Subject: Camera quadcopter for our catalogue

Hello,

We sell field equipment to survey offices, site-security firms and technical colleges. They keep asking for a small camera quadcopter that one person can carry, launch and service. We expect to build about 100 a year, to order.

With its propellers off, the craft must go into our standard carrying case, 400 x 330 x 200 mm inside. Ready to fly it should weigh no more than 1.4 kg. We need 24 minutes in the air on one battery. Customers already own chargers for 14.4 V four-cell lithium-ion packs. They must be able to change the battery without tools, and never the wrong way round.

The camera records 4K and sends 1080p live. It has to be steadied about all three axes, hold the horizon while the craft banks 30 degrees, and look from 25 degrees above the horizon to straight down. Looking straight ahead or down, the picture must show no part of the craft. The microSD card and a USB-C socket must be reachable with the craft closed.

It flies in dry weather from -10 to 40 °C, with dust and the odd splash from wet grass. It must hold its position and fly home by itself. At dusk the pilot has to see which end is the front. Students land badly, so any one foot must take 45 N, upward or from any side. There must be a stop control on the craft that a hand can reach while staying 75 mm from any blade.

We have milling, turning, sheet-metal work, several kinds of 3D printer, a small electronics line and a paint booth. Regular suppliers do moulding, casting, composites, plating and model-aircraft parts.

Regards,
Product manager, field equipment

The designer's answer:

**Seven-inch rotors in a 400 mm case**

The case and the flight time pull against each other, so I start there. I set out with a mass budget of 1.0 kg. The pieces now add up to about 1.15 kg and the leads to 0.04, so I size for 1.19 kg. That is 11.7 N, or 2.9 N a rotor in hover.

Four 5 Ah cells in series give 4 x 3.6 x 5 = 72 Wh. Over 0.4 h I may draw 173 W at 69 Wh. About 13 W goes to the electronics, which leaves 160 W for the rotors. Hover power falls roughly with propeller diameter. Six-inch propellers would want about 187 W, so 200 W in all and 80 Wh, which the pack doesn't hold. Eight cells would solve that, but add 276 g and bring the craft to 1.47 kg, over the limit. So it is seven-inch propellers and four 21700 cells.

Folding arms would pack smaller, but put a hinge where the arm is bent hardest. Fixed arms fit: over the pods the craft is 356 mm wide and 289 long, and 195 high over the stop button.

The front motors stand 310 mm apart and the rear ones 240. The reason is the picture. With the camera 30 degrees up, the nearest point of a front propeller's disc lies about 48 degrees off the lens axis, and the picture reaches 38 to each side. At 240 mm it would lie about 35 degrees off, in the picture. The price is at the back, where the blade tips pass about 5 mm from the tail's corners.

**The camera goes in the nose**

Under the belly is the usual place. But the gimbal is 63 mm high from the hood to its mounting plate, and the belly stands 28.5 mm off the ground. The craft would have to rise by 35 mm, to 230, and the case is 200. In an open nose the gimbal costs no height. The opening runs back under the camera, so that it can look straight down. I leave out a pane, because the camera would look through it at a slant. A flat window rides on the lens instead, and a well behind the gimbal shields the inside of the hull from splashes.

The axes travel 25 degrees each way in yaw, 35 in roll, and from 30 up to 100 down in pitch. Each has a direct-drive motor of 8 mN m rated torque. A 25 g camera a full 10 mm out of balance needs 0.025 x 9.81 x 10 = 2.5 mN m. The looms pass through the motors' 4 mm hollow shafts, so they twist there and aren't dragged round. Pegs stop each axis 3 to 5 degrees past its range. Four silicone dampers carry the gimbal, and two pins catch it should a damper let go.

The camera makes 1 W in a small box. Its housing is therefore milled aluminium, anodised black, with a gap pad behind the sensor board. The pad costs 1.3 mm / (6 W/mK x 64 mm²) = 3.4 K.

**A foot that catches**

The worst load is 45 N on one foot, nearly four times the craft's weight. Pushed up, it bends the arm by 45 x 125.5 = 5.6 N m at the outer clamp's face. A 12 x 10 carbon tube then sees 5,650 x 6 / 527 = 64 MPa. A 10 x 8 tube would stand it too, but the wires decide. Three phase leads, and in one arm the compass lead, are 2.2 mm each and pack into 5.3 mm. Inside a plug of the same wall, the smaller tube leaves 6 mm. With the two lamp leads the wires would fill 56% of that, too tight to thread. In the larger one's 8 mm they fill 32%.

Each tube is held by two split clamps 16 mm apart, which take 405 and 360 N. I considered letting the printed shell carry that, but its wall is 1.1 mm of nylon. Instead the clamps sit between two 1.2 mm plates of 6061-T6, 19 mm apart, and no arm load goes through the shells. I estimate 120 MPa in the plates against a yield of 275, still to be tested. Phenolic plugs keep the clamps from crushing the tubes. A 2.5 mm dowel at each end sets the arm's length and keeps its motor upright.

Sideways, the foot has a lever of 84 mm to the motor seat, so 3.8 N m. A leg screwed only to the pod's floor would leave a 1 mm sheet to carry that. The leg therefore ends in three lugs, which the pod's screws clamp to the aluminium seat. The legs are hollow nylon with a lamp above each, and they glow: white in front, blue behind.

**Seventy amperes, and a compass**

A 1,300 rpm/V motor gives 7.3 mN m per ampere. In hover, 40 W at an estimated 8,650 rpm is at most 0.044 N m, against 0.08 rated. At 8 N of thrust it needs up to 0.12, which is the motor's peak. I use 10 N only as a load on the structure. There is no gearing, and two 684 bearings carry each shaft.

All four rotors at their peak draw 4 x 16.4 + 2 = 68 A. The cells are good for 70 A, the strips and protection board for 80, the plug for 90, and each speed controller channel for 45. The flight controller eases off above 60 A.

The compass wants to be far from all this. It sits in a front foot, 190 mm from the nearest cell. It is still only some 90 mm below that arm's own motor.

Motors, propellers, speed controller, radios, camera module and gimbal motors are bought. The power, flight and lamp boards are our own. Only the arming switch has a 3-way socket and only the compass a 5-way one, so their leads can't be swapped with others.

**One hundred sets a year**

Shells, pods, legs and battery parts are full of bosses, ducts and undercuts. At 100 sets, moulds make no sense, so these are powder-printed in PA12, with 0.25 mm play a side between most fitted pieces. The plates are laser cut. Clamps, motor seats and camera housing are milled, and rings and spinners turned.

Each arm is built complete on the bench, then slid into its saddles in the lower hull. The upper clamp halves follow and the leads are soldered. The deck with gimbal and flight controller goes down over the same bolts. Six screws from below release the roof, whose leads are long enough to lift it and unplug. The battery slides in at the tail on two latches, and a key rib refuses it any other way up.

**Against the brief**

- Case: met, 356 x 289 x 195 mm with propellers off, in 400 x 330 x 200.
- Mass: met on the estimate, 1.19 kg of 1.4, though over my own budget. One person can carry that; servicing it alone is to be tried.
- 24 minutes: missed with a cold pack, otherwise to be tested. 69 of 72 Wh leaves almost no reserve, and a cold pack will give less. Nor is it shown that 160 W lifts 1.19 kg: the ideal is 82 W, so rotors and motors together must reach 51%. The pack must hold more, and 1.4 - 1.19 = 0.21 kg is free for it; which cells do that, still give 68 A and fit the hull, and what their mass adds to the hover power, has to be worked out.
- Chargers: to be tested. The pack suits them in voltage and balances itself, but the charging lead for its XT90(2+2) socket isn't among the parts yet. Which plug that lead needs at the charger's end is still to be asked.
- Changing the battery: only the right way round is met, by the key rib. Without tools is to be tested: if the plug pulls too hard for fingers on the two latches, their tabs must grow.
- 4K, 1080p, card and USB-C: met by the bought unit, which faces an opening in the tail. The card sits 3 mm inside a slot 6.8 mm high, so it takes a fingernail.
- Horizon and tilt: met except on the way home, with 35 degrees of roll and 30 up to 100 down. How steady the picture is on its three driven axes is to be tested. Flying more than 30 - 25 = 5 degrees nose-down, the camera no longer reaches 25 degrees above the horizon, and more than 100 - 90 = 10 degrees nose-up it no longer looks straight down. The flight controller therefore holds the nose between those two; that costs speed, and keeping position in wind is to be tested. On the way home the nose is free, and the tilt is missed whenever it passes them. Either the nose is held there too, or the pitch travel must grow; I have yet to ask whether the tilt is needed then.
- Clear picture ahead and down: met by geometry. The picture's corners reach 42 degrees off the axis; the nearest blade lies about 57 off ahead, and the hull's edge about 50 looking down. The opening's rim at the top of the travel is to be tested. At full yaw and 20 degrees up, a front propeller does show.
- -10 to 40 °C: to be tested. I expect the sensor board near 72 °C when standing in still air at 40. The camera maker must tell us its limit; if that is lower, the housing needs fins.
- Dust and splashes: to be tested. The motors have only their bearing shields. The vents and the tail opening have no covers, so the boards need a protective lacquer, which isn't in the model yet.
- Holding position and flying home: to be tested, because of the motor above the compass. How far its field turns the heading has to be worked out first.
- Front seen at dusk: to be tested outdoors.
- 45 N on a foot: to be tested. I estimate 33 MPa at the leg's lugs against about 45 for the nylon. A push across the arm also twists the tube by 45 x 93 = 4.2 N m, which clamp grip and dowel must share; the bolts' preload for that is still to be calculated.
- Stop control: met with the blades at rest; with them turning, still to be worked out. Level with the roof, the switch's edge would be 87 mm from the nearest blade, which is enough for a finger from above, but a whole hand is wider than the 87 - 75 = 12 mm left beside it. The button, when pressed, must still stand 75 mm above the blades, at 118 + 75 = 193 mm off the ground. So the switch sits on a hollow mast, printed in one piece with the roof, which is 3 mm thick around its foot. Pressed flush, the button stands at 193.5 mm; released, it leaves 5 mm of the case's height. Blades bend up under thrust, and the margin is 0.5 mm: I must work out the bend and raise the mast to suit. What knock the mast takes when the craft tips over is to be tested.

The model still has the four 5 Ah cells.

The centre of mass lies 7.5 mm behind the rotors' centre, so the rear pair carries 53% in hover. I accept that for a battery that comes out at the tail.

design.py (build123d, millimetres) builds the pieces and their assembly, and ends with product, the parts list, where each made piece names the folder of its shop programs. Its other words: bodies: what moves as one, the first standing still; joins: how the copies of a body hold; joints: a tree, each at 0 in the pose drawn; cables: drawn only; order: each copy with the way it comes from, and how far; show: about six seconds of the product at work; yearly: how many are made in a year; spec: the ratings, loads, sizes and flows of such a product; drives: what moves each axis; tools: tool points with their payload; balances: it walks, flies, swims or balances. Part 1 of 3:

FILE: design.py
"""Camera quadcopter: four direct-drive rotors on carbon arms, and a three-axis gimbal in the open nose."""

import functools
import math

from build123d import *


UP = (Align.CENTER, Align.CENTER, Align.MIN)
CUT = Mode.SUBTRACT
FLIP, ALONG = Rot(180, 0, 0), Rot(0, 90, 0)
SIDEWAYS, FORWARD = Location(Plane.YZ), Location(Plane.XZ)  # their z points to +x, and to the nose
FIT, WIDE_FIT, LEAD_IN = 0.25, 0.4, 0.3  # play a side between printed pieces, and where several tolerances add up; chamfer on bores and spigots

# Rotors and arms. The nose points to -y; an arm's own x runs from its motor to the fuselage.
PROP_Z, ARM_Z = 114, 96
FRONT_MOTOR, REAR_MOTOR = (155, -120), (120, 120)
FRONT_SWEEP, REAR_SWEEP = 30, 50
FRONT_SOCKET, REAR_SOCKET, SOCKET_HALF = 116, 112, 9.5  # from the motor to the fuselage
TUBE_D, TUBE_BORE, TUBE_START, TUBE_INSIDE = 12, 10, 23, 36
PLUG_LENGTH, PLUG_BORE, PLUG_FLANGE, PLUG_FLANGE_D, BOND_LINE = 24, 8, 1, 11.6, 0.1
KEY_D, KEY_LENGTH, KEY_SEAT, KEY_HOLE, KEY_FROM_END = 2.5, 5, 2.48, 2.55, 5  # a dowel at each end sets the arm's length and keeps its motor upright
ARMS = [Pos(-FRONT_MOTOR[0], FRONT_MOTOR[1]) * Rot(0, 0, FRONT_SWEEP), Pos(*REAR_MOTOR) * Rot(0, 0, 180 + REAR_SWEEP),
        Pos(*FRONT_MOTOR) * Rot(0, 0, 180 - FRONT_SWEEP), Pos(-REAR_MOTOR[0], REAR_MOTOR[1]) * Rot(0, 0, -REAR_SWEEP)]
SOCKETS = [arm * Pos(reach, 0) for arm, reach in zip(ARMS, (FRONT_SOCKET, REAR_SOCKET) * 2)]
FRONT_ARMS, REAR_ARMS = ARMS[0::2], ARMS[1::2]
FRONT, REAR = SOCKETS[2], SOCKETS[1]  # the sockets on the +x side


def at(place, x=0, y=0, z=0):
    """Where a point of a placed piece lies."""
    return tuple((place * Pos(x, y, z)).position)


def polar(radius, *angles):
    return [(radius * math.cos(math.radians(a)), radius * math.sin(math.radians(a))) for a in angles]


def both_sides(*spots):
    return [(side * x, *rest) for x, *rest in spots for side in (1, -1)]


def square(pitch, y=0):
    return both_sides((pitch / 2, y - pitch / 2), (pitch / 2, y + pitch / 2))


# Fuselage. Outlines are the corners (x, y or z, radius) of the right half
WALL, SEAM_Z, SEAM_GAP, BROW_Z, BROW_DROOP, BELLY_Z = 1.1, 104, 0.5, 89.5, 3.4, 28.5  # the brow's edge droops along its chamfers
NOSE_Y, CHEEK_Y, TAIL_Y = -120, -88, 88
CORE_HALF, FACE_HALF, TAIL_HALF, WAIST_HALF, WING_HALF = 37, 21, 32, 49, 61
CORE_PLAN = [(FACE_HALF, NOSE_Y, 4), (CORE_HALF, NOSE_Y + CORE_HALF - FACE_HALF, 5), (CORE_HALF, 57, 20), (TAIL_HALF, TAIL_Y, 4)]
WING_PLAN = [(32, -94, 0), (*at(FRONT, 0, SOCKET_HALF)[:2], 4), (*at(FRONT, 0, -SOCKET_HALF)[:2], 3), (WAIST_HALF, -24, 40), (WAIST_HALF, 6, 40),
             (*at(REAR, 0, SOCKET_HALF)[:2], 3), (*at(REAR, 0, -SOCKET_HALF)[:2], 0), (32, 52, 0)]
HULL_SECTION = [(29.5, BELLY_Z, 9), (33.5, 44, 10), (51.5, 74, 2), (WING_HALF, 79.5, 0), (WING_HALF, 140, 0)]
WING_SECTION = [(WING_HALF, 10, 0), (WING_HALF, 107.8, 0), (32.5, 124.4, 0)]
RIDGE = [(-122, 117), (-112, 122), (-100, 126.5), (-84, 129.3), (-60, 130.3), (-20, 130.5), (20, 130.3), (55, 129), (75, 125.5), (90, 121)]  # y, z
CROWN = [(0, 0), (18, 0.6), (29, 2), (35, 4.4), (38.5, 9)]  # x, drop below the ridge
LIP, LIP_ROOT, LIP_RISE = 1, 2, 2
SHELL_SCREWS, SHELL_GRIP = both_sides((38.5, -73), (42.5, -17), (30.5, 52)), 4
SIDE_VENTS, TAIL_VENTS = [(y, 55) for y in range(5, 31, 5)], (95.4, 98.8)  # the fan draws air in past the camera and at the sides, and blows it out at the tail
NOSE_SECTION = [(30.6, 27.5, 9), (33.3, 52, 60), (34.6, BROW_Z + 5, 0)]
NOSE_EDGE, THROAT = 2.6, 3
CHIN, SILL = (41, 15), (CHEEK_Y - 1.4, 37, 3)  # the chin (z, radius) curves back under the camera, to a sill (y, z, radius) behind its view
NOSE_FACET, FACET_BLEND = [(58, 36), (71, FACE_HALF), (100, FACE_HALF)], 4  # z, half width of the flat front
NOSE_SCREWS, NOSE_SCREW_Z, NOSE_GRIP = both_sides((29.3, -97)), BROW_Z - 2.5, 2
WINDOW_HALF, WINDOW_FOOT, WINDOW_SHOULDER, WINDOW_CROWN, WINDOW_CORNER, RIM_W, RIM_RISE = 27.3, 33.5, 62, 69, 5, 1.2, 0.3
WELL_END, WELL_TOP, WELL_CORNER, WELL_WALL = -59.5, 78, 20, 0.8  # the opening has no pane: the camera carries its own, and a well behind it keeps the spray out of the hull
ANTENNAS = [Pos(side * 21.6, 30, 127.6) * Rot(0, side * 14, 0) for side in (1, -1)]
ANTENNA_THREAD, ANTENNA_GRIP = 6.35, 2.5  # SMA bulkhead, 1/4-36 in a 6.5 hole
WHIPS = [Pos(side * 35.5, -38, 47.3) * Rot(0, side * 113, 0) for side in (1, -1)]
WHIP_D, WHIP_INSIDE, BUSH_D, BUSH_DEPTH = 2.8, 9, 5.6, 6
MAST, MAST_HEIGHT, MAST_R, MAST_WALL, MAST_PAD = Pos(0, -16, 127.4), 64.6, (12.6, 10.7), 1.2, 48  # radius at foot and top; a box spanner reaches the switch's nut from below
SWITCH = MAST * Pos(0, 0, MAST_HEIGHT)  # so high that a hand on the pressed button stays 75 above the blades

# Pods and legs
POD_TOP, POD_BOTTOM, POD_WALL, NECK_HALF, NECK_CREASE, NECK_LIP_Z = 104.5, 78.5, 1.1, 11, 55, 88.5
FRONT_POD, REAR_POD = (22.8, 1.5, 1.8, 45.5), (26, 2.5, 2.8, 42)  # radius, top edge, tuck at the bottom, length of the neck
POD_KNEE, POD_TAPER = POD_BOTTOM + 2.5, 0.8
LOUVRE_ANGLE, LOUVRE_Z, LOUVRE_SIZE = 150, 91, (10.5, 9.5)
POD_SCREWS, POD_GRIP = polar(16.5, 60, 180, 300), 8  # they clamp floor, leg and pod to the motor seat
FLOOR_T, COLLAR_Z, COLLAR_FLAT = 1, 75, 13.4
LEG_TOP, LEG_R, FOOT_R, LEG_LEAN, LEG_RING_R, LEG_WALL, LEG_SLOTS = 72.5, 11, 7.6, 3, 11.8, 1, (125, 235)
LUG_Z, LUG_W, LEG_FLANGE_R, LEG_FLANGE_T, LEG_FLARE = 80.5, 6, 13.3, 2, 4  # the leg's ring flares to a flange with three lugs
BEZEL_BORE, BEZEL_SPIGOT, BEZEL_DEPTH = 36, 38.4, 2
FRONT_BEZEL = [(20.3, 0), (20.3, 0.6), (19.7, 1.6), (18.5, 2.4)]  # radius, height: foot, start, middle and end of the round
REAR_BEZEL = [(23.5, 0), (23.5, 0.6), (21.7, 2.1), (18.5, 3)]
LAMP_D, LAMP_T, LAMP_Z, LAMP_SCREWS, LAMP_LEAD, LEAD_PITCH = 19.5, 1, 78.5, [(0, 6.6), (0, -6.6)], 8, 3.6
LEG_FLOOR, COMPASS_SIZE = 2.5, 7
COMPASS_D, COMPASS_HOLE, COMPASS_WAY = 2.2, 5.5, (14.5, 5.5)  # the compass's screened lead, and its own hole in the motor seat
LAMP_NOTCH, LAMP_NOTCH_W = (5.8, 5.2), 3.4  # where that lead passes the lamp board and the leg's ring
GUARD, GUARD_HALF = [(13.6, 93.9), (17.6, 93.9), (19.2, 95.2), (19.2, POD_TOP), (18.2, POD_TOP), (18.2, 95.5), (17.4, 94.8), (13.6, 94.8)], 7  # x, z of the roof over the motor's leads
PHASE_D, PHASE_Z, PHASE_PITCH, PHASE_Y = 2.2, 92.5, 2.25, -1.1  # 18 AWG, where it passes under the bell; a fourth lane stays free for the compass lead

# Motor seat and clamps
CLAMP_GAP, CLAMP_AXIS = 0.4, 9.5  # the halves stop short of each other, so that the screws squeeze the tube
CLAMP_HEIGHT = CLAMP_AXIS - CLAMP_GAP / 2
CLAMP_SIZE, CLAMP_BOLTS, CLAMP_CORNER, CLAMP_THREAD, CLAMP_HOLE = (5, 21.4), [(0, 8.2), (0, -8.2)], 2.4, 2.5, 2.7
CLAMP_STATIONS = (15, TUBE_INSIDE - KEY_FROM_END)
SEAT_AXIS, SEAT_T, SEAT_LOBE, SEAT_RELIEF, LEAD_HOLE = 9, 2.5, 2.8, 8, 3
SEAT_Z, SEAT_HEIGHT = ARM_Z - SEAT_AXIS, SEAT_AXIS - CLAMP_GAP / 2
CAP_SIZE, CAP_CORNER, CAP_AXIS, CAP_THREAD = (14, 20), 1, 7.1, 2
CAP_HEIGHT, CAP_X = CAP_AXIS - CLAMP_GAP / 2, TUBE_START + CAP_SIZE[0] / 2
CAP_SCREWS, SEAT_KEY = both_sides((4, 7.8), (4, -7.8)), (TUBE_START + KEY_FROM_END, 0)
CLEAR = {1.6: 1.8, 2: 2.4, 2.5: 2.9, 3: 3.4}  # clearance holes by thread

# 2807 outrunner, propeller and spinner
MOTOR_Z, MOTOR_SCREWS = SEAT_Z + SEAT_T, polar(9.5, 45, 135, 225, 315)  # four M3 on a 19 circle
BELL_R, BELL_TOP, STATOR_R, STACK_Z, STACK, SLOTS, POLES = 16.75, 21.5, 14, 7.5, 7, 12, 14
BEARING_BORE, BEARING_D, BEARING_W, BEARING_SEAT = 4, 9, 4, 8.97  # bearing 684
BEARING_HEIGHTS = (0, STACK_Z + STACK - BEARING_W)
PROP_THREAD, STUD_LENGTH, HUB_R, HUB_T, DRIVE_PEGS = 5, 13, 8.2, 6, both_sides((5.2, 0))
BLADE = [(6, 8, 28, 2.6), (14, 11.5, 27, 2.2), (24, 16.5, 24, 1.8), (36, 18.5, 21, 1.6), (50, 17, 18, 1.4), (65, 14, 14, 1.1),
         (78, 10.5, 12, 0.9), (85, 7, 11, 0.7), (88.9, 3, 10, 0.5)]  # 7 x 4 inch: radius, chord, angle, thickness
BLADE_POSES = (-48, -38, 48, 38)
NUT_R, NUT_LAND, NUT_SHOULDER, NUT_KNOB_R, NUT_HEIGHT = 8, 1.5, (4.6, 6.6), 3.4, 12
NUT_PROUD, TOMMY_D, TOMMY_Z = 0.2, 2.5, 9.4  # the lock nut stands proud of the spinner and clamps the hub by itself
NUT_POCKET, NUT_BORES = (8.2, 4.7 - NUT_PROUD), [(7.7, 6.1), (5.5, 7.3)]  # across and deep, for an ISO 7040 M5 nut, its collar and the stud

# Frame and electronics
PLATE_T, PLATE_EDGE, BOLT_EDGE, CLINCH_HOLE = 1.2, 4.8, 4, 4.2
LOWER_PLATE_Z, UPPER_PLATE_Z = ARM_Z - CLAMP_AXIS - PLATE_T, ARM_Z + CLAMP_AXIS
LOWER_DECK, UPPER_DECK = LOWER_PLATE_Z + PLATE_T, UPPER_PLATE_Z + PLATE_T
CLAMPS = [socket * Pos(x, 0) for socket in SOCKETS for x in CLAMP_STATIONS]
BOLTS = [at(clamp, *spot)[:2] for clamp in CLAMPS for spot in CLAMP_BOLTS]
FRAME_SCREWS, TRAY_SCREWS, TAIL_SCREWS = both_sides((41.5, -30), (41.5, -4)), both_sides((28.3, -4), (28.3, 42)), both_sides((24.5, 78))
BOARD_T, GROMMET_HOLE, GROMMET_BORE, GROMMET_FOOT, GROMMET_HEAD = 1.6, 4, 3.1, 3, 1.4
GROMMET_HEIGHT = GROMMET_FOOT + BOARD_T + GROMMET_HEAD
STACK_Y, STACK_PITCH = -19, 30.5  # the usual 30.5 square
STACK_SCREWS = square(STACK_PITCH, STACK_Y)
ESC = Pos(0, STACK_Y, LOWER_DECK + GROMMET_FOOT)
PHASE_PADS, PHASE_ROW, LAMP_PADS, LAMP_ROW, SUPPLY_PADS = (19, 15, 11), 5, (7.8, 6), 7.6, both_sides((3.6, -18))
FLIGHT_BOARD, FLIGHT_SIZE = Pos(0, STACK_Y, UPPER_DECK + GROMMET_FOOT), (52, 56)
CONTROLLER_Y, CONTROLLER_SIZE = -70, (40, 20)
CONTROLLER, CONTROLLER_SCREWS = Pos(0, CONTROLLER_Y, UPPER_DECK + GROMMET_FOOT), both_sides((STACK_PITCH / 2, CONTROLLER_Y))
VIDEO_Y, VIDEO_PITCH, VIDEO_SIZE, VIDEO_PORTS_Z = 68.5, 25.5, (33, 33, 13), 3  # 25.5 square of M2; its card slot and USB-C socket face an opening in the tail
VIDEO = Pos(0, VIDEO_Y, LOWER_DECK)
FAN_Y, FAN_SIDE, FAN_T, FAN_PITCH = 3, 25, 6, 20
FAN, FAN_SCREWS = VIDEO * Pos(0, FAN_Y, VIDEO_SIZE[2]), square(FAN_PITCH)[::3]
SERVICE_SIZE, SERVICE_SCREWS, USB_SHELL, USB_PLUG = (19, 9), both_sides((7.2, -0.5)), (8.9, 3.2), (13, 6.8)  # USB-C: the socket's shell, and room for a plug's body
SERVICE = Pos(0, TAIL_Y - 6, 112)
SATELLITE_Y, SATELLITE_Z, SATELLITE_PITCH = 61, 114, 24
RECEIVER, RECEIVER_SIZE, TAPE_T = Pos(0, -38, BELLY_Z + WALL), (22, 13, 4), 1

# Battery
PACK_Y, PACK_Z, PACK_SIDE, PACK_CORNER, PACK_PLAY, PACK_WALL = -8.4, 58, 46, 10, 0.4, 1
PACK = Pos(0, PACK_Y, PACK_Z) * Rot(-90, 0, 0)  # its own z points to the tail
PACK_SLACK, BUMPERS = 1, both_sides((16.5, 0))  # two foam pads fill the slack in front of the pack, and press it back against its latches
PACK_GUIDE, PACK_TAPER, PACK_KEY = 0.15, (2, 5), (8.5, 2, 2)  # play in the guides; taper of the nose, a side and long; place, width and height of the key rib
PACK_LENGTH, LID_T, LID_SCREWS = TAIL_Y - PACK_Y, 3, [(0, 19.4), (0, -19.4)]
CELL_D, CELL_LENGTH, CELL_PITCH, CELL_CAP, STRIP_W, STRIP_T, TAB_W = 21.2, 70.4, 21.6, (11, 0.3), 11, 0.4, 8  # 21700 cells
HOLDER_T, HOLDER_DEPTH, HOLDER_WINDOW, BALANCE_Y = 0.8, 4, 12.5, 15.3
LATCH_ROOT, LATCH_X, LATCH_T, LATCH_W, LATCH_TAB, BARB = 78, 24.7, 2.3, 14, 12, 0.8
LATCH_RIB, LATCH_HOOK = 21, 2.5
TRAY_END, TRAY_FRONT_T = 47, 1.6
POWER_Y, POWER_SIZE, POWER_SCREWS = -22, (48, 46), both_sides((20, 19), (20, -19))
POWER_BOARD = Pos(0, POWER_Y, PACK_Z) * Rot(90, 0, 0)
XT90, XT90_NOSE, XT90_BACK, XT90_HOLE, HEAVY_Y = (21, 10, 20), (18.4, 7.4, 10.5), 10, 6, 14
XT90_PINS = XT90_PLUS, XT90_MINUS = both_sides((5.5, 0))  # XT90(2+2): plus at the square end, minus at the bevelled one,
XT90_SIGNALS, SIGNAL_PIN, SIGNAL_HOLE = [(0, 2), (0, -2)], 0.8, 1  # and two small contacts between them, for the pack's SMBus
PACK_VENTS, PACK_VENT_Z, PACK_VENT_SIZE = (-5, 0, 5), 40, (26, 2.4)  # three slots in each face, beside the tray's windows
PROTECTION_Z, SPACER_T = POWER_Y - PACK_Y + XT90[2] + XT90_BACK + PACK_SLACK, 2
PROTECTION_SIZE, PROTECTION_SCREWS = (42.8, 32.8), both_sides((19, 0))
CELL_Z = PROTECTION_Z + BOARD_T + SPACER_T + STRIP_T + HOLDER_T
CELL_PAD_T = PACK_LENGTH - CELL_Z - CELL_LENGTH - HOLDER_T - STRIP_T

# JST GH sockets on the boards: ways, x, y, and the turn of the mouth from -y
FLIGHT_SOCKETS = {"J1": (8, 22.7, 0, 90), "J2": (8, -22.7, 0, 270), "J3": (4, 8, -24.7, 0), "J4": (4, -8, -24.7, 0),
                  "J5": (4, -6, 24.7, 180), "J6": (4, 5, 24.7, 180), "J7": (3, 15.4, 24.7, 180), "J8": (4, -17, 24.7, 180), "J9": (5, -22.7, -14.1, 270)}
POWER_SOCKETS = {"J3": (8, 20.7, -4, 90), "J4": (4, -20.7, 9, 270), "J5": (4, -20.7, -2, 270)}
GH_PITCH, GH_HEIGHT, GH_MOUTH = 1.25, 4.25, 4.2
THREE_CORES, FOUR_CORES, EIGHT_CORES = 1.7, 1.9, 2.6  # across a twisted lead of the 0.76 cores that its contacts crimp

# Gimbal. Its pieces are built about the point where the three axes meet.
GIMBAL_Y, GIMBAL_Z, MOUNT_Y = -104, 51.5, 6  # in the middle of the opening, the lens just proud of it; the dampers' middle lies behind the yaw axis
GIMBAL = Pos(0, GIMBAL_Y, GIMBAL_Z)
YAW_RANGE, ROLL_RANGE, PITCH_UP, PITCH_DOWN, OVERTRAVEL = 25, 35, 30, 100, 3
YAW_LOOKING_UP = 12  # from 20 degrees up to the top, the controller narrows the yaw to this, which keeps the rim out of the camera's view
GM_R, GM_LENGTH, GM_BORE, GM_SCREWS = 8, 8.5, 4, polar(5, 90, 210, 330)
ARM_T, YOKE_Y, YOKE_HALF, YAW_ARM_Z, YAW_ARM_HALF, UPRIGHT_T = 2.5, 21, 4.5, 31, 6, 3
CAMERA_HALF, CAMERA_FRONT, CAMERA_BACK, CAMERA_HEIGHT, CAMERA_CORNER = 12.5, -10, 11, 23, 5
CAMERA_WALL, MOTOR_WALL, POCKET_R, RIB_HALF = 0.9, 1.5, 1.65, 2.6  # milled from aluminium: the housing is the camera's heat sink
CAMERA_SCREWS, CAMERA_THREAD, CAMERA_GRIP, HEAD_ROOM, TAP_DEPTH, TAP_DRILL = [(-6.6, 8.1), (8.4, -7.2)], 1.6, 2.5, 3.3, 4.5, (1.25, 5.5)
LENS_D, LENS_Y, HOOD_D, HOOD_Y, GLASS_D, GLASS_T, GLASS_Y, APERTURE = 12, -16.6, 14.6, -18.5, 12.5, 1, -17.4, 10.8  # M12 lens; 76 by 47 degrees
SENSOR_Y, SENSOR_T, HEAT_PAD, HEAT_PAD_Z = 3.5, 1.2, (16, 4, 1.3), -6.8
MODULE_HALF, MODULE_SCREWS, MODULE_GRIP = 7, [(0, 5), (0, -5)], 3.5  # two M1.6 in the side of the lens holder
YOKE_RIGHT, YOKE_LEFT, PEG_END, IDLER_R = CAMERA_HALF + GM_LENGTH, -CAMERA_HALF - 1, -CAMERA_HALF - 3, 6.5
IDLER_X, IDLER_SEAT = YOKE_LEFT - 1 - BEARING_W, 9.03  # a slip fit, bonded
PIN_HEAD, PIN_JOURNAL, PIN_RECESS = (5.6, 1), (4.04, 7.4), (4.5, 1)  # diameter and length
PIN_X = PIN_RECESS[1] - CAMERA_HALF - PIN_JOURNAL[1]
UPRIGHT_Y = YOKE_Y + ARM_T + GM_LENGTH
PEG_D, ROLL_PEG_D, YAW_POST_D, PITCH_PEG_R, ROLL_PEG_R, YAW_PEG_R, LOOM_Y, LOOM_Z = 3, 4.5, 5.5, 9.6, 11.5, 13, 16.5, YAW_ARM_Z - 5
DAMPER_Z = YAW_ARM_Z + ARM_T + GM_LENGTH
DAMPER_X, DAMPER_Y, DAMPER_NECK = 15, 12, 4
DAMPERS = both_sides((DAMPER_X, MOUNT_Y + DAMPER_Y), (DAMPER_X, MOUNT_Y - DAMPER_Y))
DROP_PINS, DROP_PIN_D, DROP_HEAD, DROP_SLACK, YAW_LEAD_Y = both_sides((DAMPER_X, MOUNT_Y)), 4.6, (11, 1.5), (1.5, 2), -12.4  # slack sideways and downward
PITCH_MOTOR = Pos(YOKE_RIGHT, 0, 0) * Rot(0, -90, 0) * Rot(0, 0, 180)  # each motor's z runs from its stator to its rotor
ROLL_MOTOR = Pos(0, UPRIGHT_Y, 0) * Rot(90, 0, 0)
YAW_MOTOR = Pos(0, 0, DAMPER_Z) * FLIP
GIMBAL_MOTORS = [GIMBAL * motor for motor in (YAW_MOTOR, ROLL_MOTOR, PITCH_MOTOR)]


def pillars(spots, d, z0, z1, mode=Mode.ADD):
    """Round bosses or holes along z, in the piece that is being built."""
    with Locations(*[(x, y, z0) for x, y in spots]):
        Cylinder(d / 2, z1 - z0, align=UP, mode=mode)


def rod(place, d, z0, z1, mode=Mode.ADD):
    """A round boss or hole along the z of a place."""
    with Locations(place * Pos(0, 0, z0)):
        Cylinder(d / 2, z1 - z0, align=UP, mode=mode)


def lead_in(mouth, d):
    """The chamfer at the mouth of a bore that runs along the mouth's z."""
    with Locations(mouth):
        Cone(d / 2 + LEAD_IN, d / 2, LEAD_IN, align=UP, mode=CUT)


def block(x0, x1, y0, y1, z0, z1, mode=Mode.ADD):
    with Locations(((x0 + x1) / 2, (y0 + y1) / 2, (z0 + z1) / 2)):
        Box(abs(x1 - x0), abs(y1 - y0), abs(z1 - z0), mode=mode)


def outline(corners, inset=0):
    """A sketch from its corners (x, y, radius), drawn in by inset."""
    with BuildSketch() as sketch:
        Polygon(*[corner[:2] for corner in corners], align=None)
        for x, y, *radius in corners:
            if any(radius):
                fillet(sketch.vertices().sort_by_distance((x, y, 0))[0], *radius)
        if inset:
            offset(amount=-inset, kind=Kind.INTERSECTION)
    return sketch.sketch


def symmetric(half, inset=0):
    return outline([*half, *[(-x, y, r) for x, y, r in reversed(half)]], inset)


@functools.cache
def rounded(width, height, radius, x=0, y=0):
    with BuildSketch() as sketch:
        with Locations((x, y)):
            RectangleRounded(width, height, radius) if radius else Rectangle(width, height)
    return sketch.sketch


def level(z):
    return Plane.XY.offset(z)


TAIL_FACE = Plane.XZ.offset(-TAIL_Y)


# ---------------------------------------------------------------- fuselage

def roof_arch(top, inset):
    points = [(x - inset * x / CROWN[-1][0], top - drop - inset) for x, drop in CROWN]
    with BuildSketch() as arch:
        with BuildLine():
            crown = Spline(*[(-x, z) for x, z in points[:0:-1]], *points)
            Polyline(crown @ 1, (points[-1][0] + 1, 20), (-points[-1][0] - 1, 20), crown @ 0)
        make_face()
    return arch.sketch


def seam_band(outer, inner):
    """A strip that follows the seam, between two distances from the outside."""
    with BuildSketch() as band:
        add([symmetric(CORE_PLAN, outer), symmetric(WING_PLAN, outer)])
        add([symmetric(CORE_PLAN, inner), symmetric(WING_PLAN, inner)], mode=CUT)
    return band.sketch


def under_brow(inset=0):
    """The room that the hull leaves for the nose."""
    edge = [(2 * CORE_HALF - FACE_HALF, 0, 0), (2 * CORE_HALF - FACE_HALF, BROW_Z + inset - 2 * BROW_DROOP, 0), (FACE_HALF, BROW_Z + inset, 0)]
    with BuildPart() as room:
        extrude(Plane.XZ.offset(-CHEEK_Y - inset) * symmetric(edge), CHEEK_Y + 5 - NOSE_Y)
    return room.part


@functools.cache
def fuselage(inset=0):
    """The white body as one solid: a chamfered core under a crowned roof, and the wings that carry the arm sockets."""
    with BuildPart() as core:
        loft([Plane.XZ.offset(-y) * roof_arch(top, inset) for y, top in RIDGE])
        extrude(symmetric(CORE_PLAN, inset), 140, mode=Mode.INTERSECT)
        if not inset:
            fillet(core.faces().sort_by(Axis.Z)[-1].edges(), 2)
    with BuildPart() as wings:
        extrude(symmetric(WING_PLAN, inset), 140)
        extrude(Plane.XZ * symmetric(WING_SECTION, inset), 150, both=True, mode=Mode.INTERSECT)
        if not inset:
            fillet(wings.edges().filter_by(lambda e: e.bounding_box().min.Z > SEAM_Z and abs(e.center().X) > CORE_HALF - 4), 1.6)
    with BuildPart() as body:
        add([core.part, wings.part])
        extrude(Plane.XZ * symmetric(HULL_SECTION, inset), 150, both=True, mode=Mode.INTERSECT)
        add(under_brow(inset), mode=CUT)
    return body.part


def make_upper_shell():
    satellite_posts = square(SATELLITE_PITCH, SATELLITE_Y)
    service = [SERVICE * Pos(x, y, BOARD_T) for x, y in SERVICE_SCREWS]
    with BuildPart() as room:
        add(fuselage(WALL))
        pillars(SHELL_SCREWS, 7, SEAM_Z - 1, 135, CUT)
        pillars(satellite_posts, 5, SATELLITE_Z + BOARD_T, 135, CUT)
        for antenna in ANTENNAS:
            rod(antenna, 20, -ANTENNA_GRIP, 6, CUT)
        for post in service:
            rod(post, 4.6, 0, 20, CUT)
        rod(MAST, MAST_PAD, 0, 6, CUT)  # the roof is thicker round the mast's foot
        for y in (-30, 20.8, 38.2):  # roof ribs; the rear two carry the antennas' pads
            block(-CORE_HALF + 4, CORE_HALF - 4, y, y + 1, 124.5, 135, CUT)
    with BuildPart() as shell:
        add(fuselage())
        add(room.part, mode=CUT)
        split(bisect_by=level(SEAM_Z), keep=Keep.TOP)
        extrude(level(SEAM_Z) * seam_band(-1, 0.3), SEAM_GAP, mode=CUT)  # the seam's shadow line
        pillars(SHELL_SCREWS, 3.5, SEAM_Z, SEAM_Z + 5.5, CUT)
        pillars(satellite_posts, 1.8, SATELLITE_Z, SATELLITE_Z + 7.5, CUT)
        for antenna in ANTENNAS:
            rod(antenna, 8.6, 0, 6, CUT)
            rod(antenna, 6.5, -5, 0, CUT)
        for less, height, mode in ((0, MAST_HEIGHT, Mode.ADD), (MAST_WALL, MAST_HEIGHT - WALL, CUT)):
            with Locations(MAST):
                Cone(MAST_R[0] - less, MAST_R[1] - less, height, align=UP, mode=mode)
        rod(SWITCH, 8.3, -3, 0, CUT)
        for post in service:
            rod(post, 1.8, 0, 6.5, CUT)
        extrude(TAIL_FACE * rounded(*USB_PLUG, 2, 0, at(SERVICE, z=BOARD_T + USB_SHELL[1] / 2)[2]), WALL + 0.2, mode=CUT)
    return shell.part


def make_lower_shell():
    with BuildPart() as runners:  # they lead the pack from the mouth into the tray
        for x in (-18, 18):
            block(x - 0.6, x + 0.6, TRAY_END + 1, TAIL_Y, 0, PACK_Z)
        extrude(PACK * pack_section(-PACK_GUIDE), PACK_LENGTH, mode=CUT)
    with BuildPart() as room:
        add(fuselage(WALL))
        pillars(SHELL_SCREWS, 7, 0, SEAM_Z + 1, CUT)
        for x, y in SHELL_SCREWS:  # a rib ties each column to the wall
            block(x, math.copysign(WING_HALF, x), y - 0.5, y + 0.5, 0, SEAM_Z - 4, CUT)
        for x, y in FRAME_SCREWS + TAIL_SCREWS:
            pillars([(x, y)], 6.6, LOWER_PLATE_Z - 7, LOWER_PLATE_Z, CUT)
            block(x, math.copysign(WING_HALF, x), y - 2.5, y + 2.5, LOWER_PLATE_Z - 7, LOWER_PLATE_Z - 0.5, CUT)
        for x, y in FRAME_SCREWS:
            block(x, math.copysign(WING_HALF, x), y - 0.5, y + 0.5, 0, LOWER_PLATE_Z - 7, CUT)
        block(-11.5, 11.5, VIDEO_Y + VIDEO_SIZE[1] / 2 + WIDE_FIT, TAIL_Y, TAIL_VENTS[0] - 2.2, SEAM_Z - LIP_ROOT + 0.5, CUT)  # leads the heat sink's air to the vents
        add(runners.part, mode=CUT)
        for whip in WHIPS:
            rod(whip, 9, -BUSH_DEPTH, 3, CUT)
    with BuildPart() as lip:
        extrude(level(SEAM_Z - LIP_ROOT) * seam_band(WALL / 2, WALL + FIT + LIP), LIP_ROOT)
        extrude(level(SEAM_Z) * seam_band(WALL + FIT, WALL + FIT + LIP), LIP_RISE)
        with Locations(*[socket * Pos(10, 0, SEAM_Z) for socket in SOCKETS]):
            Box(24, 33, 10, mode=CUT)
    with BuildPart() as shell:
        add(fuselage())
        add(room.part, mode=CUT)
        split(bisect_by=level(SEAM_Z), keep=Keep.BOTTOM)
        add(lip.part)
        for socket in SOCKETS:
            rod(socket * Pos(0, 0, ARM_Z) * ALONG, TUBE_D + 2 * WIDE_FIT, -1, 5, CUT)
            lead_in(socket * Pos(0, 0, ARM_Z) * ALONG, TUBE_D + 2 * WIDE_FIT)
        pillars(SHELL_SCREWS, 5.2, 0, SEAM_Z - SHELL_GRIP, CUT)
        pillars(SHELL_SCREWS, CLEAR[2.5], SEAM_Z - SHELL_GRIP, SEAM_Z, CUT)
        pillars(FRAME_SCREWS + TAIL_SCREWS, 3.5, LOWER_PLATE_Z - 5.5, LOWER_PLATE_Z, CUT)
        for whip in WHIPS:
            rod(whip, BUSH_D, -BUSH_DEPTH, 3, CUT)
        # The gimbal comes down through the brow and swings in the throat behind the nose
        extrude(level(BROW_Z - BROW_DROOP) * symmetric([(12, NOSE_Y + 3.2, 2), (26, -106.5, 2), (26, CHEEK_Y + 4, 0)]), BROW_DROOP + 3, mode=CUT)
        throat = [*NOSE_SECTION[:2], (NOSE_SECTION[2][0], BROW_Z + THROAT - BROW_DROOP, 0)]
        extrude(Plane.XZ.offset(-CHEEK_Y) * symmetric(throat, THROAT), -WALL - 0.5, mode=CUT)
        pillars(NOSE_SCREWS, 5.4, NOSE_SCREW_Z, NOSE_SCREW_Z + NOSE_GRIP)
        pillars(NOSE_SCREWS, 4.6, NOSE_SCREW_Z + NOSE_GRIP, BROW_Z + WALL, CUT)
        pillars(NOSE_SCREWS, CLEAR[2], NOSE_SCREW_Z, NOSE_SCREW_Z + NOSE_GRIP, CUT)
        # Battery mouth with its keyway, the recorder's card and USB opening, and the cooling air's way in and out
        mouth = PACK * Pos(0, 0, PACK_LENGTH - 3)
        extrude(mouth * rounded(PACK_SIDE + 2 * PACK_PLAY, PACK_SIDE + 2 * PACK_PLAY, PACK_CORNER + PACK_PLAY), 4, mode=CUT)
        extrude(mouth * rounded(2 * (LATCH_X + LATCH_T + FIT), LATCH_W + 1.2, 0.5), 4, mode=CUT)
        extrude(mouth * rounded(PACK_KEY[1] + 4 * PACK_PLAY, 2 * PACK_KEY[2] + 4 * PACK_PLAY, 0.5, PACK_KEY[0], -PACK_SIDE / 2), 4, mode=CUT)
        extrude(TAIL_FACE * rounded(27, USB_PLUG[1], 2, 0, LOWER_DECK + VIDEO_PORTS_Z), 2, mode=CUT)
        for z in TAIL_VENTS:
            extrude(TAIL_FACE * rounded(20, 2.2, 1, 0, z), 3, mode=CUT)
        with BuildSketch(Plane.YZ.offset(-WING_HALF)):
            with Locations(*SIDE_VENTS):
                SlotOverall(13, 2.4, rotation=90)
        extrude(amount=2 * WING_HALF, mode=CUT)
    return shell.part


def chin_profile(inset=0):
    """The nose from the side: down its face, back under the camera, and down the sill."""
    back, top, bottom = CHEEK_Y + 10, BROW_Z + 10, BELLY_Z - 10
    return Plane.YZ * outline([(NOSE_Y, top), (NOSE_Y, *CHIN), SILL, (SILL[0], bottom), (back, bottom), (back, top)], inset)


def nose_body(inset=0):
    """The nose as one solid, a little long and high; the brow's chamfers run down it and fade out beside the window."""
    shift = inset * math.sqrt(2)
    with BuildPart() as facet:
        loft([level(z) * outline([(x - 2 - shift, NOSE_Y - 2), (x + 20, NOSE_Y - 2), (x + 20, NOSE_Y + 20 + shift)]) for z, x in NOSE_FACET], ruled=True)
        mirror(about=Plane.YZ)
    with BuildPart() as nose:
        extrude(Plane.XZ.offset(-CHEEK_Y - 8) * symmetric(NOSE_SECTION, inset), CHEEK_Y + 9 - NOSE_Y)
        extrude(chin_profile(inset), 40, both=True, mode=Mode.INTERSECT)
        skin = nose.edges().filter_by(lambda e: e.bounding_box().max.Y < CHEEK_Y and e.bounding_box().min.Z < BROW_Z)
        fillet(skin.filter_by(lambda e: abs(e.center().X) > FACE_HALF or e.center().Z < WINDOW_FOOT), NOSE_EDGE - inset)
        add(facet.part, mode=CUT)
        fillet(nose.edges().filter_by(Axis.Z).filter_by(lambda e: abs(e.center().X) < FACE_HALF + 1 and e.center().Y < NOSE_Y + 2), FACET_BLEND - inset)
    return nose.part


def window_outline(grow=0):
    """The opening that the camera looks through, from the front."""
    half, foot, shoulder = WINDOW_HALF + grow, WINDOW_FOOT - grow, WINDOW_SHOULDER + grow * 0.6
    with BuildSketch() as window:
        with BuildLine():
            Polyline((-half, shoulder), (-half, foot), (half, foot), (half, shoulder))
            ThreePointArc((half, shoulder), (0, WINDOW_CROWN + grow), (-half, shoulder))
        make_face()
        fillet(window.vertices(), WINDOW_CORNER + grow)
    return Plane.XZ.offset(-CHEEK_Y) * window.sketch


def well_body(inset=0):
    """The well that the gimbal swings in. It centres the nose in the throat, and its floor drains over the sill."""
    floor = WINDOW_FOOT - WELL_WALL + inset
    with BuildPart() as well:
        extrude(level(floor) * symmetric([(31, CHEEK_Y - 1 - 2 * inset, 0), (31, WELL_END, WELL_CORNER)], inset), WELL_TOP + inset - floor)
        extrude(Plane.XZ * symmetric(NOSE_SECTION, THROAT + FIT + inset), -NOSE_Y, mode=Mode.INTERSECT)
    return well.part


def make_nose():
    depth = CHEEK_Y + 1 - NOSE_Y
    with BuildPart() as room:
        add(nose_body(WALL))
        block(-40, 40, CHEEK_Y - 1, CHEEK_Y + 9, 0, WELL_TOP, CUT)  # the wall that carries the well
        pillars(NOSE_SCREWS, 6, NOSE_SCREW_Z - 7, NOSE_SCREW_Z, CUT)
        for x, y in NOSE_SCREWS:
            block(x, math.copysign(CORE_HALF, x), y - 2, y + 2, NOSE_SCREW_Z - 7, NOSE_SCREW_Z - 1, CUT)
    with BuildPart() as rim:
        extrude(window_outline(RIM_W), depth)
        extrude(chin_profile(-RIM_RISE), 40, both=True, mode=Mode.INTERSECT)
        extrude(chin_profile(WALL / 2), 40, both=True, mode=CUT)
    with BuildPart() as nose:
        add([nose_body(), rim.part])
        add(room.part, mode=CUT)
        add(under_brow(), mode=Mode.INTERSECT)
        add(well_body())
        add(well_body(WELL_WALL), mode=CUT)
        extrude(window_outline(), depth, mode=CUT)
        pillars(NOSE_SCREWS, 3, NOSE_SCREW_Z - 5.5, NOSE_SCREW_Z, CUT)
    return nose.part


# ---------------------------------------------------------------- pods and legs

def pod_plan(radius, neck, inset):
    (x, y), = polar(radius, NECK_CREASE)
    with BuildSketch() as plan:
        with BuildLine():
            ThreePointArc((x, y), (-radius, 0), (x, -y))
            FilletPolyline((x, -y), (neck, -NECK_HALF), (neck, NECK_HALF), (x, y), radius=5)
        make_face()
        if inset:
            offset(amount=-inset, kind=Kind.INTERSECTION)
    return plan.sketch


def under_pod(neck, lift=0):
    """All that lies below a pod's underside, which rises along the neck to the tube."""
    return Plane.XZ * outline([(-30, 60), (neck + 1, 60), (neck + 1, NECK_LIP_Z + 0.8 + lift * 1.4), (36 - lift * 0.3, 81 + lift), (23, POD_BOTTOM + lift), (-30, POD_BOTTOM + lift)])


def pod_body(radius, edge, tuck, neck, inset=0):
    rows = ((POD_BOTTOM - 1, tuck), (POD_KNEE, POD_TAPER), (POD_TOP - inset, 0))
    with BuildPart() as body:
        loft([level(z) * pod_plan(radius - less, neck, inset) for z, less in rows], ruled=True)
        fillet(body.faces().sort_by(Axis.Z)[-1].edges(), edge - inset)
    return body.part


def pod_shell(size, louvre=False):
    radius, _, _, neck = size
    side = Rot(0, 0, LOUVRE_ANGLE) * Pos(radius - 4, 0) * SIDEWAYS
    with BuildPart() as room:
        add(pod_body(*size, POD_WALL))
        for x, y in POD_SCREWS:  # lugs that the motor seat is screwed to
            with BuildSketch(level(MOTOR_Z)):
                SlotCenterPoint((1.25 * x, 1.25 * y), (x, y), 6)
            extrude(amount=4.4, mode=CUT)
        # A guard shuts the motor's leads off from the bell, and two cheeks hold the seat's cap in place until it is screwed
        extrude(Plane.XZ * outline(GUARD), GUARD_HALF, both=True, mode=CUT)
        block(GUARD[4][0], GUARD[3][0], -radius, radius, GUARD[5][1], POD_TOP, CUT)
        for hand in (1, -1):
            block(TUBE_START - FIT - 1, CAP_X + CAP_SIZE[0] / 2 + FIT + 1, hand * (CAP_SIZE[1] / 2 - 2), hand * (CAP_SIZE[1] / 2 + FIT + 1), ARM_Z + CAP_AXIS - 2, POD_TOP, CUT)
        extrude(level(ARM_Z) * rounded(CAP_SIZE[0] + 2 * FIT, CAP_SIZE[1] + 2 * FIT, CAP_CORNER, CAP_X), POD_TOP - POD_WALL - ARM_Z)
    with BuildPart() as pad:
        extrude(side * rounded(*LOUVRE_SIZE, 2.5, 0, LOUVRE_Z), 6)
        pillars([(0, 0)], 2 * radius + 1.4, POD_BOTTOM, POD_TOP, Mode.INTERSECT)
    with BuildPart() as pod:
        add(pod_body(*size))
        if louvre:
            add(pad.part)
        add(room.part, mode=CUT)
        extrude(under_pod(neck), 40, both=True, mode=CUT)
        pillars([(0, 0)], BEZEL_SPIGOT + 2 * FIT, POD_TOP - BEZEL_DEPTH - FIT, POD_TOP, CUT)
        lead_in(Pos(0, 0, POD_TOP) * FLIP, BEZEL_SPIGOT + 2 * FIT)
        rod(Pos(neck, 0, ARM_Z) * ALONG, TUBE_D + 2 * WIDE_FIT, -4, 1, CUT)
        lead_in(Pos(neck, 0, ARM_Z) * ALONG * FLIP, TUBE_D + 2 * WIDE_FIT)
        pillars(POD_SCREWS, 3, MOTOR_Z, MOTOR_Z + 5, CUT)
        for rise in (-1.5, 1.5) if louvre else ():
            extrude(side * rounded(6, 1.1, 0.5, 0, LOUVRE_Z + rise), 6, mode=CUT)
        for angle in (NECK_CREASE + 1.5, -NECK_CREASE - 1.5) if louvre else ():  # the seam line between barrel and neck, down the barrel's taper
            rod(Rot(0, 0, angle) * Pos(radius + 0.05, 0, POD_TOP) * Rot(0, math.degrees(math.atan2(POD_TAPER, POD_TOP - POD_KNEE)), 0), 0.7, POD_BOTTOM - POD_TOP, 0, CUT)
    return pod.part


def make_front_pod_left():
    return pod_shell(FRONT_POD, louvre=True)


def make_front_pod_right():
    with BuildPart() as pod:
        add(make_front_pod_left())
        mirror(about=Plane.XZ, mode=Mode.REPLACE)
    return pod.part


def make_rear_pod():
    return pod_shell(REAR_POD)


def collar(rim, inset=0):
    """The dish round the leg."""
    edge = (rim - inset, POD_BOTTOM - 0.6 + inset / 2)
    with BuildPart() as dish:
        with BuildSketch(Plane.XZ):
            with BuildLine():
                Polyline(edge, (edge[0], POD_BOTTOM + inset), (0, POD_BOTTOM + inset), (0, COLLAR_Z + inset), (COLLAR_FLAT, COLLAR_Z + inset))
                TangentArc((COLLAR_FLAT, COLLAR_Z + inset), edge, tangent=(1, 0.06))
            make_face()
        revolve(axis=Axis.Z)
    return dish.part


def pod_floor(radius, _, tuck, neck):
    rim = radius - tuck - 0.4
    with BuildPart() as hollow:
        add(collar(rim - 1, FLOOR_T))
        pillars(POD_SCREWS, 5.9, COLLAR_Z, LUG_Z, CUT)
    with BuildPart() as floor:
        extrude(level(POD_BOTTOM) * pod_plan(radius - tuck, neck, POD_WALL + FIT), 12)
        extrude(under_pod(neck, FLOOR_T), 40, both=True, mode=Mode.INTERSECT)
        extrude(under_pod(neck), 40, both=True, mode=CUT)
        add(collar(rim))
        pillars(POD_SCREWS, 5.9, POD_BOTTOM, LUG_Z)
        add(hollow.part, mode=CUT)
        pillars([(0, 0)], 2 * (LEG_RING_R + FIT), COLLAR_Z, POD_BOTTOM, CUT)
        lead_in(Pos(0, 0, COLLAR_Z + FLOOR_T) * FLIP, 2 * (LEG_RING_R + FIT))
        pillars(POD_SCREWS, 4.2, COLLAR_Z, SEAT_Z - POD_GRIP, CUT)
        pillars(POD_SCREWS, CLEAR[2], SEAT_Z - POD_GRIP, LUG_Z, CUT)
        for y in (-5, 0, 5):  # the motor's cooling air leaves here
            extrude(level(POD_BOTTOM) * rounded(9, 2, 0.9, 29.5, y), 6, mode=CUT)
    return floor.part


def make_front_pod_floor():
    return pod_floor(*FRONT_POD)


def make_rear_pod_floor():
    return pod_floor(*REAR_POD)


def leg_cone(inset, foot_z):
    with BuildPart() as cone:
        with BuildSketch(level(foot_z)):
            with Locations((LEG_LEAN, 0)):
                Circle(FOOT_R - inset)
        with BuildSketch(level(LEG_TOP)):
            Circle(LEG_R - inset)
        loft()
        if not inset:
            fillet(cone.faces().sort_by(Axis.Z)[0].edges(), 1.5)
    return cone.part


def make_leg():
    """Its thick ring ends in three lugs, which the pod's screws clamp to the motor seat."""
    lamp_seat, flange_top = LAMP_Z - LAMP_T, LUG_Z + LEG_FLANGE_T
    with BuildPart() as room:
        add(leg_cone(LEG_WALL, LEG_FLOOR))
        pillars([(0, 0)], 2 * (LEG_R - LEG_WALL), LEG_TOP, SEAT_Z)
        for x, y in LAMP_SCREWS:
            with BuildSketch(level(lamp_seat - 7.5)):
                SlotCenterPoint((x, 1.5 * y), (x, y), 4.8)
            extrude(amount=7.5, mode=CUT)
    with BuildPart() as crown:
        with BuildSketch(level(LUG_Z)) as lugs:
            for x, y in POD_SCREWS:
                SlotCenterPoint((x / 2, y / 2), (x, y), LUG_W)
        extrude(amount=SEAT_Z - LUG_Z)
        with Locations((0, 0, flange_top)):  # the lugs lean out, clear of the motor's screws
            Cone(LEG_R - LEG_WALL / 2, LEG_FLANGE_R, SEAT_Z - flange_top, align=UP, mode=CUT)
        with BuildSketch(level(LUG_Z)) as flange:
            add(lugs.sketch_local)
            Circle(LEG_FLANGE_R)
            fillet(flange.vertices().filter_by(lambda v: abs(math.hypot(v.X, v.Y) - LEG_FLANGE_R) < 0.01 and abs(v.Y) > 1), 3)
        extrude(amount=LEG_FLANGE_T)
        with Locations((0, 0, LUG_Z - LEG_FLARE)):
            Cone(LEG_RING_R, LEG_FLANGE_R, LEG_FLARE, align=UP)
        pillars(POD_SCREWS, CLEAR[2], LUG_Z, SEAT_Z, CUT)
    with BuildPart() as leg:
        add(leg_cone(0, 0))
        pillars([(0, 0)], 2 * LEG_RING_R, LEG_TOP, LUG_Z)
        add(crown.part)
        add(room.part, mode=CUT)
        rod(Pos(*LAMP_NOTCH, LUG_Z - 0.5) * Rot(0, 52, 0), LAMP_NOTCH_W, 0, 9, CUT)
        pillars(LAMP_SCREWS, 1.8, lamp_seat - 6.2, lamp_seat, CUT)
        for angle in LEG_SLOTS:  # breathing slots under the collar, midway between the lugs
            extrude(Rot(0, 0, angle) * Pos(8, 0) * SIDEWAYS * rounded(6, 1.3, 0.6, 0, COLLAR_Z - 0.9), 5, mode=CUT)
    return leg.part


def bezel(shape):
    foot, start, middle, end = shape
    bore, spigot = BEZEL_BORE / 2, BEZEL_SPIGOT / 2
    with BuildPart() as ring:
        with BuildSketch(Plane.XZ):
            with BuildLine():
                Polyline(end, (bore, end[1]), (bore, -BEZEL_DEPTH), (spigot - LEAD_IN, -BEZEL_DEPTH), (spigot, LEAD_IN - BEZEL_DEPTH), (spigot, 0), foot, start)
                ThreePointArc(start, middle, end)
            make_face()
        revolve(axis=Axis.Z)
    return ring.part


def make_front_bezel():
    return bezel(FRONT_BEZEL)

def make_rear_bezel():
    return bezel(REAR_BEZEL)


# ---------------------------------------------------------------- arms and frame

def tube_groove(height):
    rod(Pos(0, 0, height) * ALONG, TUBE_D, -40, 40, CUT)


def seat_outline():
    """The seat's foot: three lobes for the pod's screws, and the neck under the saddle."""
    half, end = CAP_SIZE[1] / 2, CAP_X + CAP_SIZE[0] / 2
    side = [(end, half, CAP_CORNER), (17, half, 6), (9.4, 17.8, SEAT_LOBE), (-8.2, 11.4, 6)]
    return outline([*side, (-20.6, 0, SEAT_LOBE), *[(x, -y, r) for x, y, r in reversed(side)]])


def make_motor_seat():
    with BuildPart() as seat:
        extrude(seat_outline(), SEAT_T)
        extrude(rounded(*CAP_SIZE, CAP_CORNER, CAP_X), SEAT_HEIGHT)
        tube_groove(SEAT_AXIS)
        pillars(MOTOR_SCREWS, CLEAR[3], 0, SEAT_T, CUT)  # four M3 on a 19 circle
        pillars([(0, 0)], SEAT_RELIEF, 0, SEAT_T, CUT)
        pillars([(LAMP_LEAD, 0)], LEAD_HOLE, 0, SEAT_T, CUT)
        pillars([COMPASS_WAY], COMPASS_HOLE, 0, SEAT_T, CUT)
        pillars(POD_SCREWS, CLEAR[2], 0, SEAT_T, CUT)
        pillars([(CAP_X + x, y) for x, y in CAP_SCREWS], CLEAR[CAP_THREAD], 0, SEAT_HEIGHT, CUT)
        pillars([SEAT_KEY], KEY_SEAT, 0, SEAT_HEIGHT, CUT)
    return seat.part


def make_seat_cap():
    with BuildPart() as cap:
        extrude(rounded(*CAP_SIZE, CAP_CORNER), CAP_HEIGHT)
        tube_groove(CAP_AXIS)
        pillars(CAP_SCREWS, CAP_THREAD, 0, CAP_HEIGHT, CUT)  # M2
    return cap.part


def make_clamp_saddle():
    """Screwed to the lower plate; its bolts stand on as studs, which guide the upper half and the deck."""
    with BuildPart() as saddle:
        extrude(rounded(*CLAMP_SIZE, CLAMP_CORNER), CLAMP_HEIGHT)
        tube_groove(CLAMP_AXIS)
        pillars(CLAMP_BOLTS, CLAMP_THREAD, 0, CLAMP_HEIGHT, CUT)  # M2.5
    return saddle.part


def make_clamp_half():
    """The upper half. At the inner station it carries the arm's dowel."""
    with BuildPart() as half:
        extrude(rounded(*CLAMP_SIZE, CLAMP_CORNER), CLAMP_HEIGHT)
        tube_groove(CLAMP_AXIS)
        pillars(CLAMP_BOLTS, CLAMP_HOLE, 0, CLAMP_HEIGHT, CUT)
        pillars([(0, 0)], KEY_SEAT, 0, CLAMP_HEIGHT, CUT)
    return half.part


def make_tube_plug():
    """Keeps the clamps from crushing the tube, and the wires off its edge."""
    with BuildPart() as plug:
        pillars([(0, 0)], PLUG_FLANGE_D, -PLUG_FLANGE, 0)
        pillars([(0, 0)], TUBE_BORE - 2 * BOND_LINE, 0, PLUG_LENGTH)
        chamfer(plug.faces().sort_by(Axis.Z)[-1].edges(), 0.5)
        pillars([(0, 0)], PLUG_BORE, -PLUG_FLANGE, PLUG_LENGTH, CUT)
        rod(Pos(0, 0, KEY_FROM_END) * ALONG, CLAMP_HOLE, -TUBE_D, TUBE_D, CUT)
    return plug.part


def plate_ear(socket, side):
    """The plate's corner beside an outer clamp bolt."""
    return (*at(socket, CLAMP_STATIONS[0] - BOLT_EDGE, side * (CLAMP_BOLTS[0][1] + BOLT_EDGE))[:2], BOLT_EDGE)


def plate_root(socket, side):
    return (*at(socket, CLAMP_STATIONS[1] + BOLT_EDGE, side * (CLAMP_BOLTS[0][1] + BOLT_EDGE))[:2], 3)


def clamp_windows():
    return [socket * Pos(sum(CLAMP_STATIONS) / 2, 0) * rounded(8, 16, 3) for socket in SOCKETS]


LOWER_CLINCH, UPPER_CLINCH = STACK_SCREWS, STACK_SCREWS + CONTROLLER_SCREWS


def make_lower_plate():
    half = [(14, -50, 3), plate_root(FRONT, 1), plate_ear(FRONT, 1), plate_ear(FRONT, -1), (45.5, -38, 5), (45.5, -25.5, 3), (26, -25.5, 3), (26, -8.5, 3),
            (45.5, -8.5, 3), (45.5, 10, 5), plate_ear(REAR, 1), (32.3, 34.2, 3), (32.3, 46, 3), (24, 46, 3), (16, 54, 4),
            (16, 74, 3), (28.5, 74, 3.5), (28.5, 82, 3.5), (16, 84.5, 3)]
    with BuildPart() as plate:
        extrude(symmetric(half), PLATE_T)
        for window in (rounded(20.8, 41, 4, 0, -20), rounded(26, 13, 4, 0, 19), rounded(40, 16, 6, 0, 37.5), rounded(19, 30, 4, 0, VIDEO_Y - 3.5), *clamp_windows()):
            extrude(window, PLATE_T, mode=CUT)
        pillars(LOWER_CLINCH, CLINCH_HOLE, 0, PLATE_T, CUT)
        pillars(BOLTS + FRAME_SCREWS + TRAY_SCREWS + TAIL_SCREWS, CLEAR[2.5], 0, PLATE_T, CUT)
        pillars(square(VIDEO_PITCH, VIDEO_Y), CLEAR[2], 0, PLATE_T, CUT)
    return plate.part


def make_upper_plate():
    edge = DAMPER_X + PLATE_EDGE
    half = [(edge, GIMBAL_Y + MOUNT_Y - DAMPER_Y - PLATE_EDGE, PLATE_EDGE), (edge + 1, -64, 6), plate_ear(FRONT, 1), plate_ear(FRONT, -1), (27.5, -28, 8), (27.5, -10, 8),
            plate_root(REAR, 1), plate_ear(REAR, 1), plate_ear(REAR, -1), plate_root(REAR, -1)]
    with BuildPart() as plate:
        extrude(symmetric(half), PLATE_T)
        for window in (rounded(20.8, 38, 4, 0, -19), rounded(24, 7, 3, 0, -54), rounded(20, 42, 4, 0, -88), *clamp_windows()):
            extrude(window, PLATE_T, mode=CUT)
        pillars(BOLTS, CLEAR[2.5], 0, PLATE_T, CUT)
        pillars([(x, GIMBAL_Y + y) for x, y in DROP_PINS], CLEAR[2], 0, PLATE_T, CUT)
        pillars(UPPER_CLINCH, CLINCH_HOLE, 0, PLATE_T, CUT)
        pillars([(x, GIMBAL_Y + y) for x, y in DAMPERS], DAMPER_NECK, 0, PLATE_T, CUT)
    return plate.part


def make_spinner():
    """Turns the lock nut that is bonded in its hexagon; a 2.5 bar goes through the knob."""
    knob_z = NUT_HEIGHT - NUT_KNOB_R
    with BuildPart() as nut:
        with BuildSketch(Plane.XZ):
            with BuildLine():
                Polyline((0, NUT_HEIGHT), (0, 0), (NUT_R, 0), (NUT_R, NUT_LAND), NUT_SHOULDER, (NUT_KNOB_R, NUT_SHOULDER[1] + 0.8), (NUT_KNOB_R, knob_z))
                CenterArc((0, knob_z), NUT_KNOB_R, 0, 90)
            make_face()
        revolve(axis=Axis.Z)
        with BuildSketch():
            RegularPolygon(NUT_POCKET[0] / 2, 6, major_radius=False)
        extrude(amount=NUT_POCKET[1], mode=CUT)
        for d, depth in NUT_BORES:
            pillars([(0, 0)], d, 0, depth, CUT)
        rod(Pos(0, 0, TOMMY_Z) * Rot(90, 0, 0), TOMMY_D, -5, 5, CUT)
    return nut.part


# ---------------------------------------------------------------- battery

def pack_section(inset=0):
    return rounded(PACK_SIDE - 2 * inset, PACK_SIDE - 2 * inset, PACK_CORNER - inset)


def xt_section(width, height, play=0):
    """An XT plug's outline. The two bevels key it and mark its minus pole, which lies at -x."""
    x, y, bevel = width / 2 + play, height / 2 + play, 0.3 * height
    return outline([(x, y, 0.5), (bevel - x, y), (-x, y - bevel), (-x, bevel - y), (bevel - x, -y), (x, -y, 0.5)])


def make_battery_tray():
    """A close band behind the front wall carries the pack's nose, and a collar in that wall backs the plug."""
    band = PACK_TAPER[1] + 8
    inner = PACK_SIDE / 2 + PACK_PLAY
    outer, floor, front = inner + WALL, PACK_Z - inner, PACK_Y - PACK_SLACK - TRAY_FRONT_T
    wall = Plane.XZ.offset(-front)
    with BuildPart() as shoulders:  # between the lugs the wall follows the pack's corners
        block(-outer - 1, outer + 1, TRAY_SCREWS[0][1] + 4.5, TRAY_SCREWS[2][1] - 4.5, PACK_Z, LOWER_PLATE_Z)
        extrude(PACK * pack_section(-PACK_PLAY - WALL - 0.1), PACK_LENGTH, mode=CUT)
    with BuildPart() as tray:
        extrude(wall * symmetric([(outer, floor - WALL, PACK_CORNER), (outer, LOWER_PLATE_Z, 0)]), front - TRAY_END)
        pillars(TRAY_SCREWS, 6.6, LOWER_PLATE_Z - 7, LOWER_PLATE_Z)
        for x, y in TRAY_SCREWS:
            block(x, math.copysign(inner, x), y - 3.3, y + 3.3, LOWER_PLATE_Z - 7, LOWER_PLATE_Z)
        extrude(PACK * Pos(0, 0, -PACK_SLACK) * pack_section(-PACK_PLAY), PACK_SLACK + PACK_TAPER[1], mode=CUT)
        extrude(PACK * pack_section(-PACK_GUIDE), band, mode=CUT)
        loft([PACK * Pos(0, 0, band + back) * pack_section(-play) for back, play in ((0, PACK_GUIDE), (2, PACK_PLAY))], mode=CUT)
        extrude(PACK * Pos(0, 0, band + 2) * pack_section(-PACK_PLAY), PACK_LENGTH, mode=CUT)
        loft([PACK * Pos(0, 0, TRAY_END - PACK_Y - back) * pack_section(-PACK_PLAY - flare) for back, flare in ((2, 0), (0, LEAD_IN))], mode=CUT)
        block(-19, 19, PACK_Y - PACK_SLACK, TRAY_END, PACK_Z, LOWER_PLATE_Z, CUT)
        add(shoulders.part, mode=CUT)
        extrude(Plane.YZ * rounded(33, 30, 5, 24.5, PACK_Z - 1), 30, both=True, mode=CUT)
        extrude(rounded(28, 34, 4, 0, 24.5), PACK_Z, mode=CUT)
        extrude(PACK * Pos(0, 0, -PACK_SLACK) * xt_section(*XT90[:2], PACK_GUIDE), -TRAY_FRONT_T, mode=CUT)
        for rise, height in ((16, 15), (-14.5, 12)):
            extrude(wall * rounded(26, height, 4, 0, PACK_Z + rise), -TRAY_FRONT_T, mode=CUT)
        for x, y in POWER_SCREWS:
            rod(POWER_BOARD * Pos(x, y), 6, POWER_Y - front, 0)
            rod(POWER_BOARD * Pos(x, y), 3, -5.5, 0, CUT)
        pillars(TRAY_SCREWS, 3.5, LOWER_PLATE_Z - 5.5, LOWER_PLATE_Z, CUT)
    return tray.part
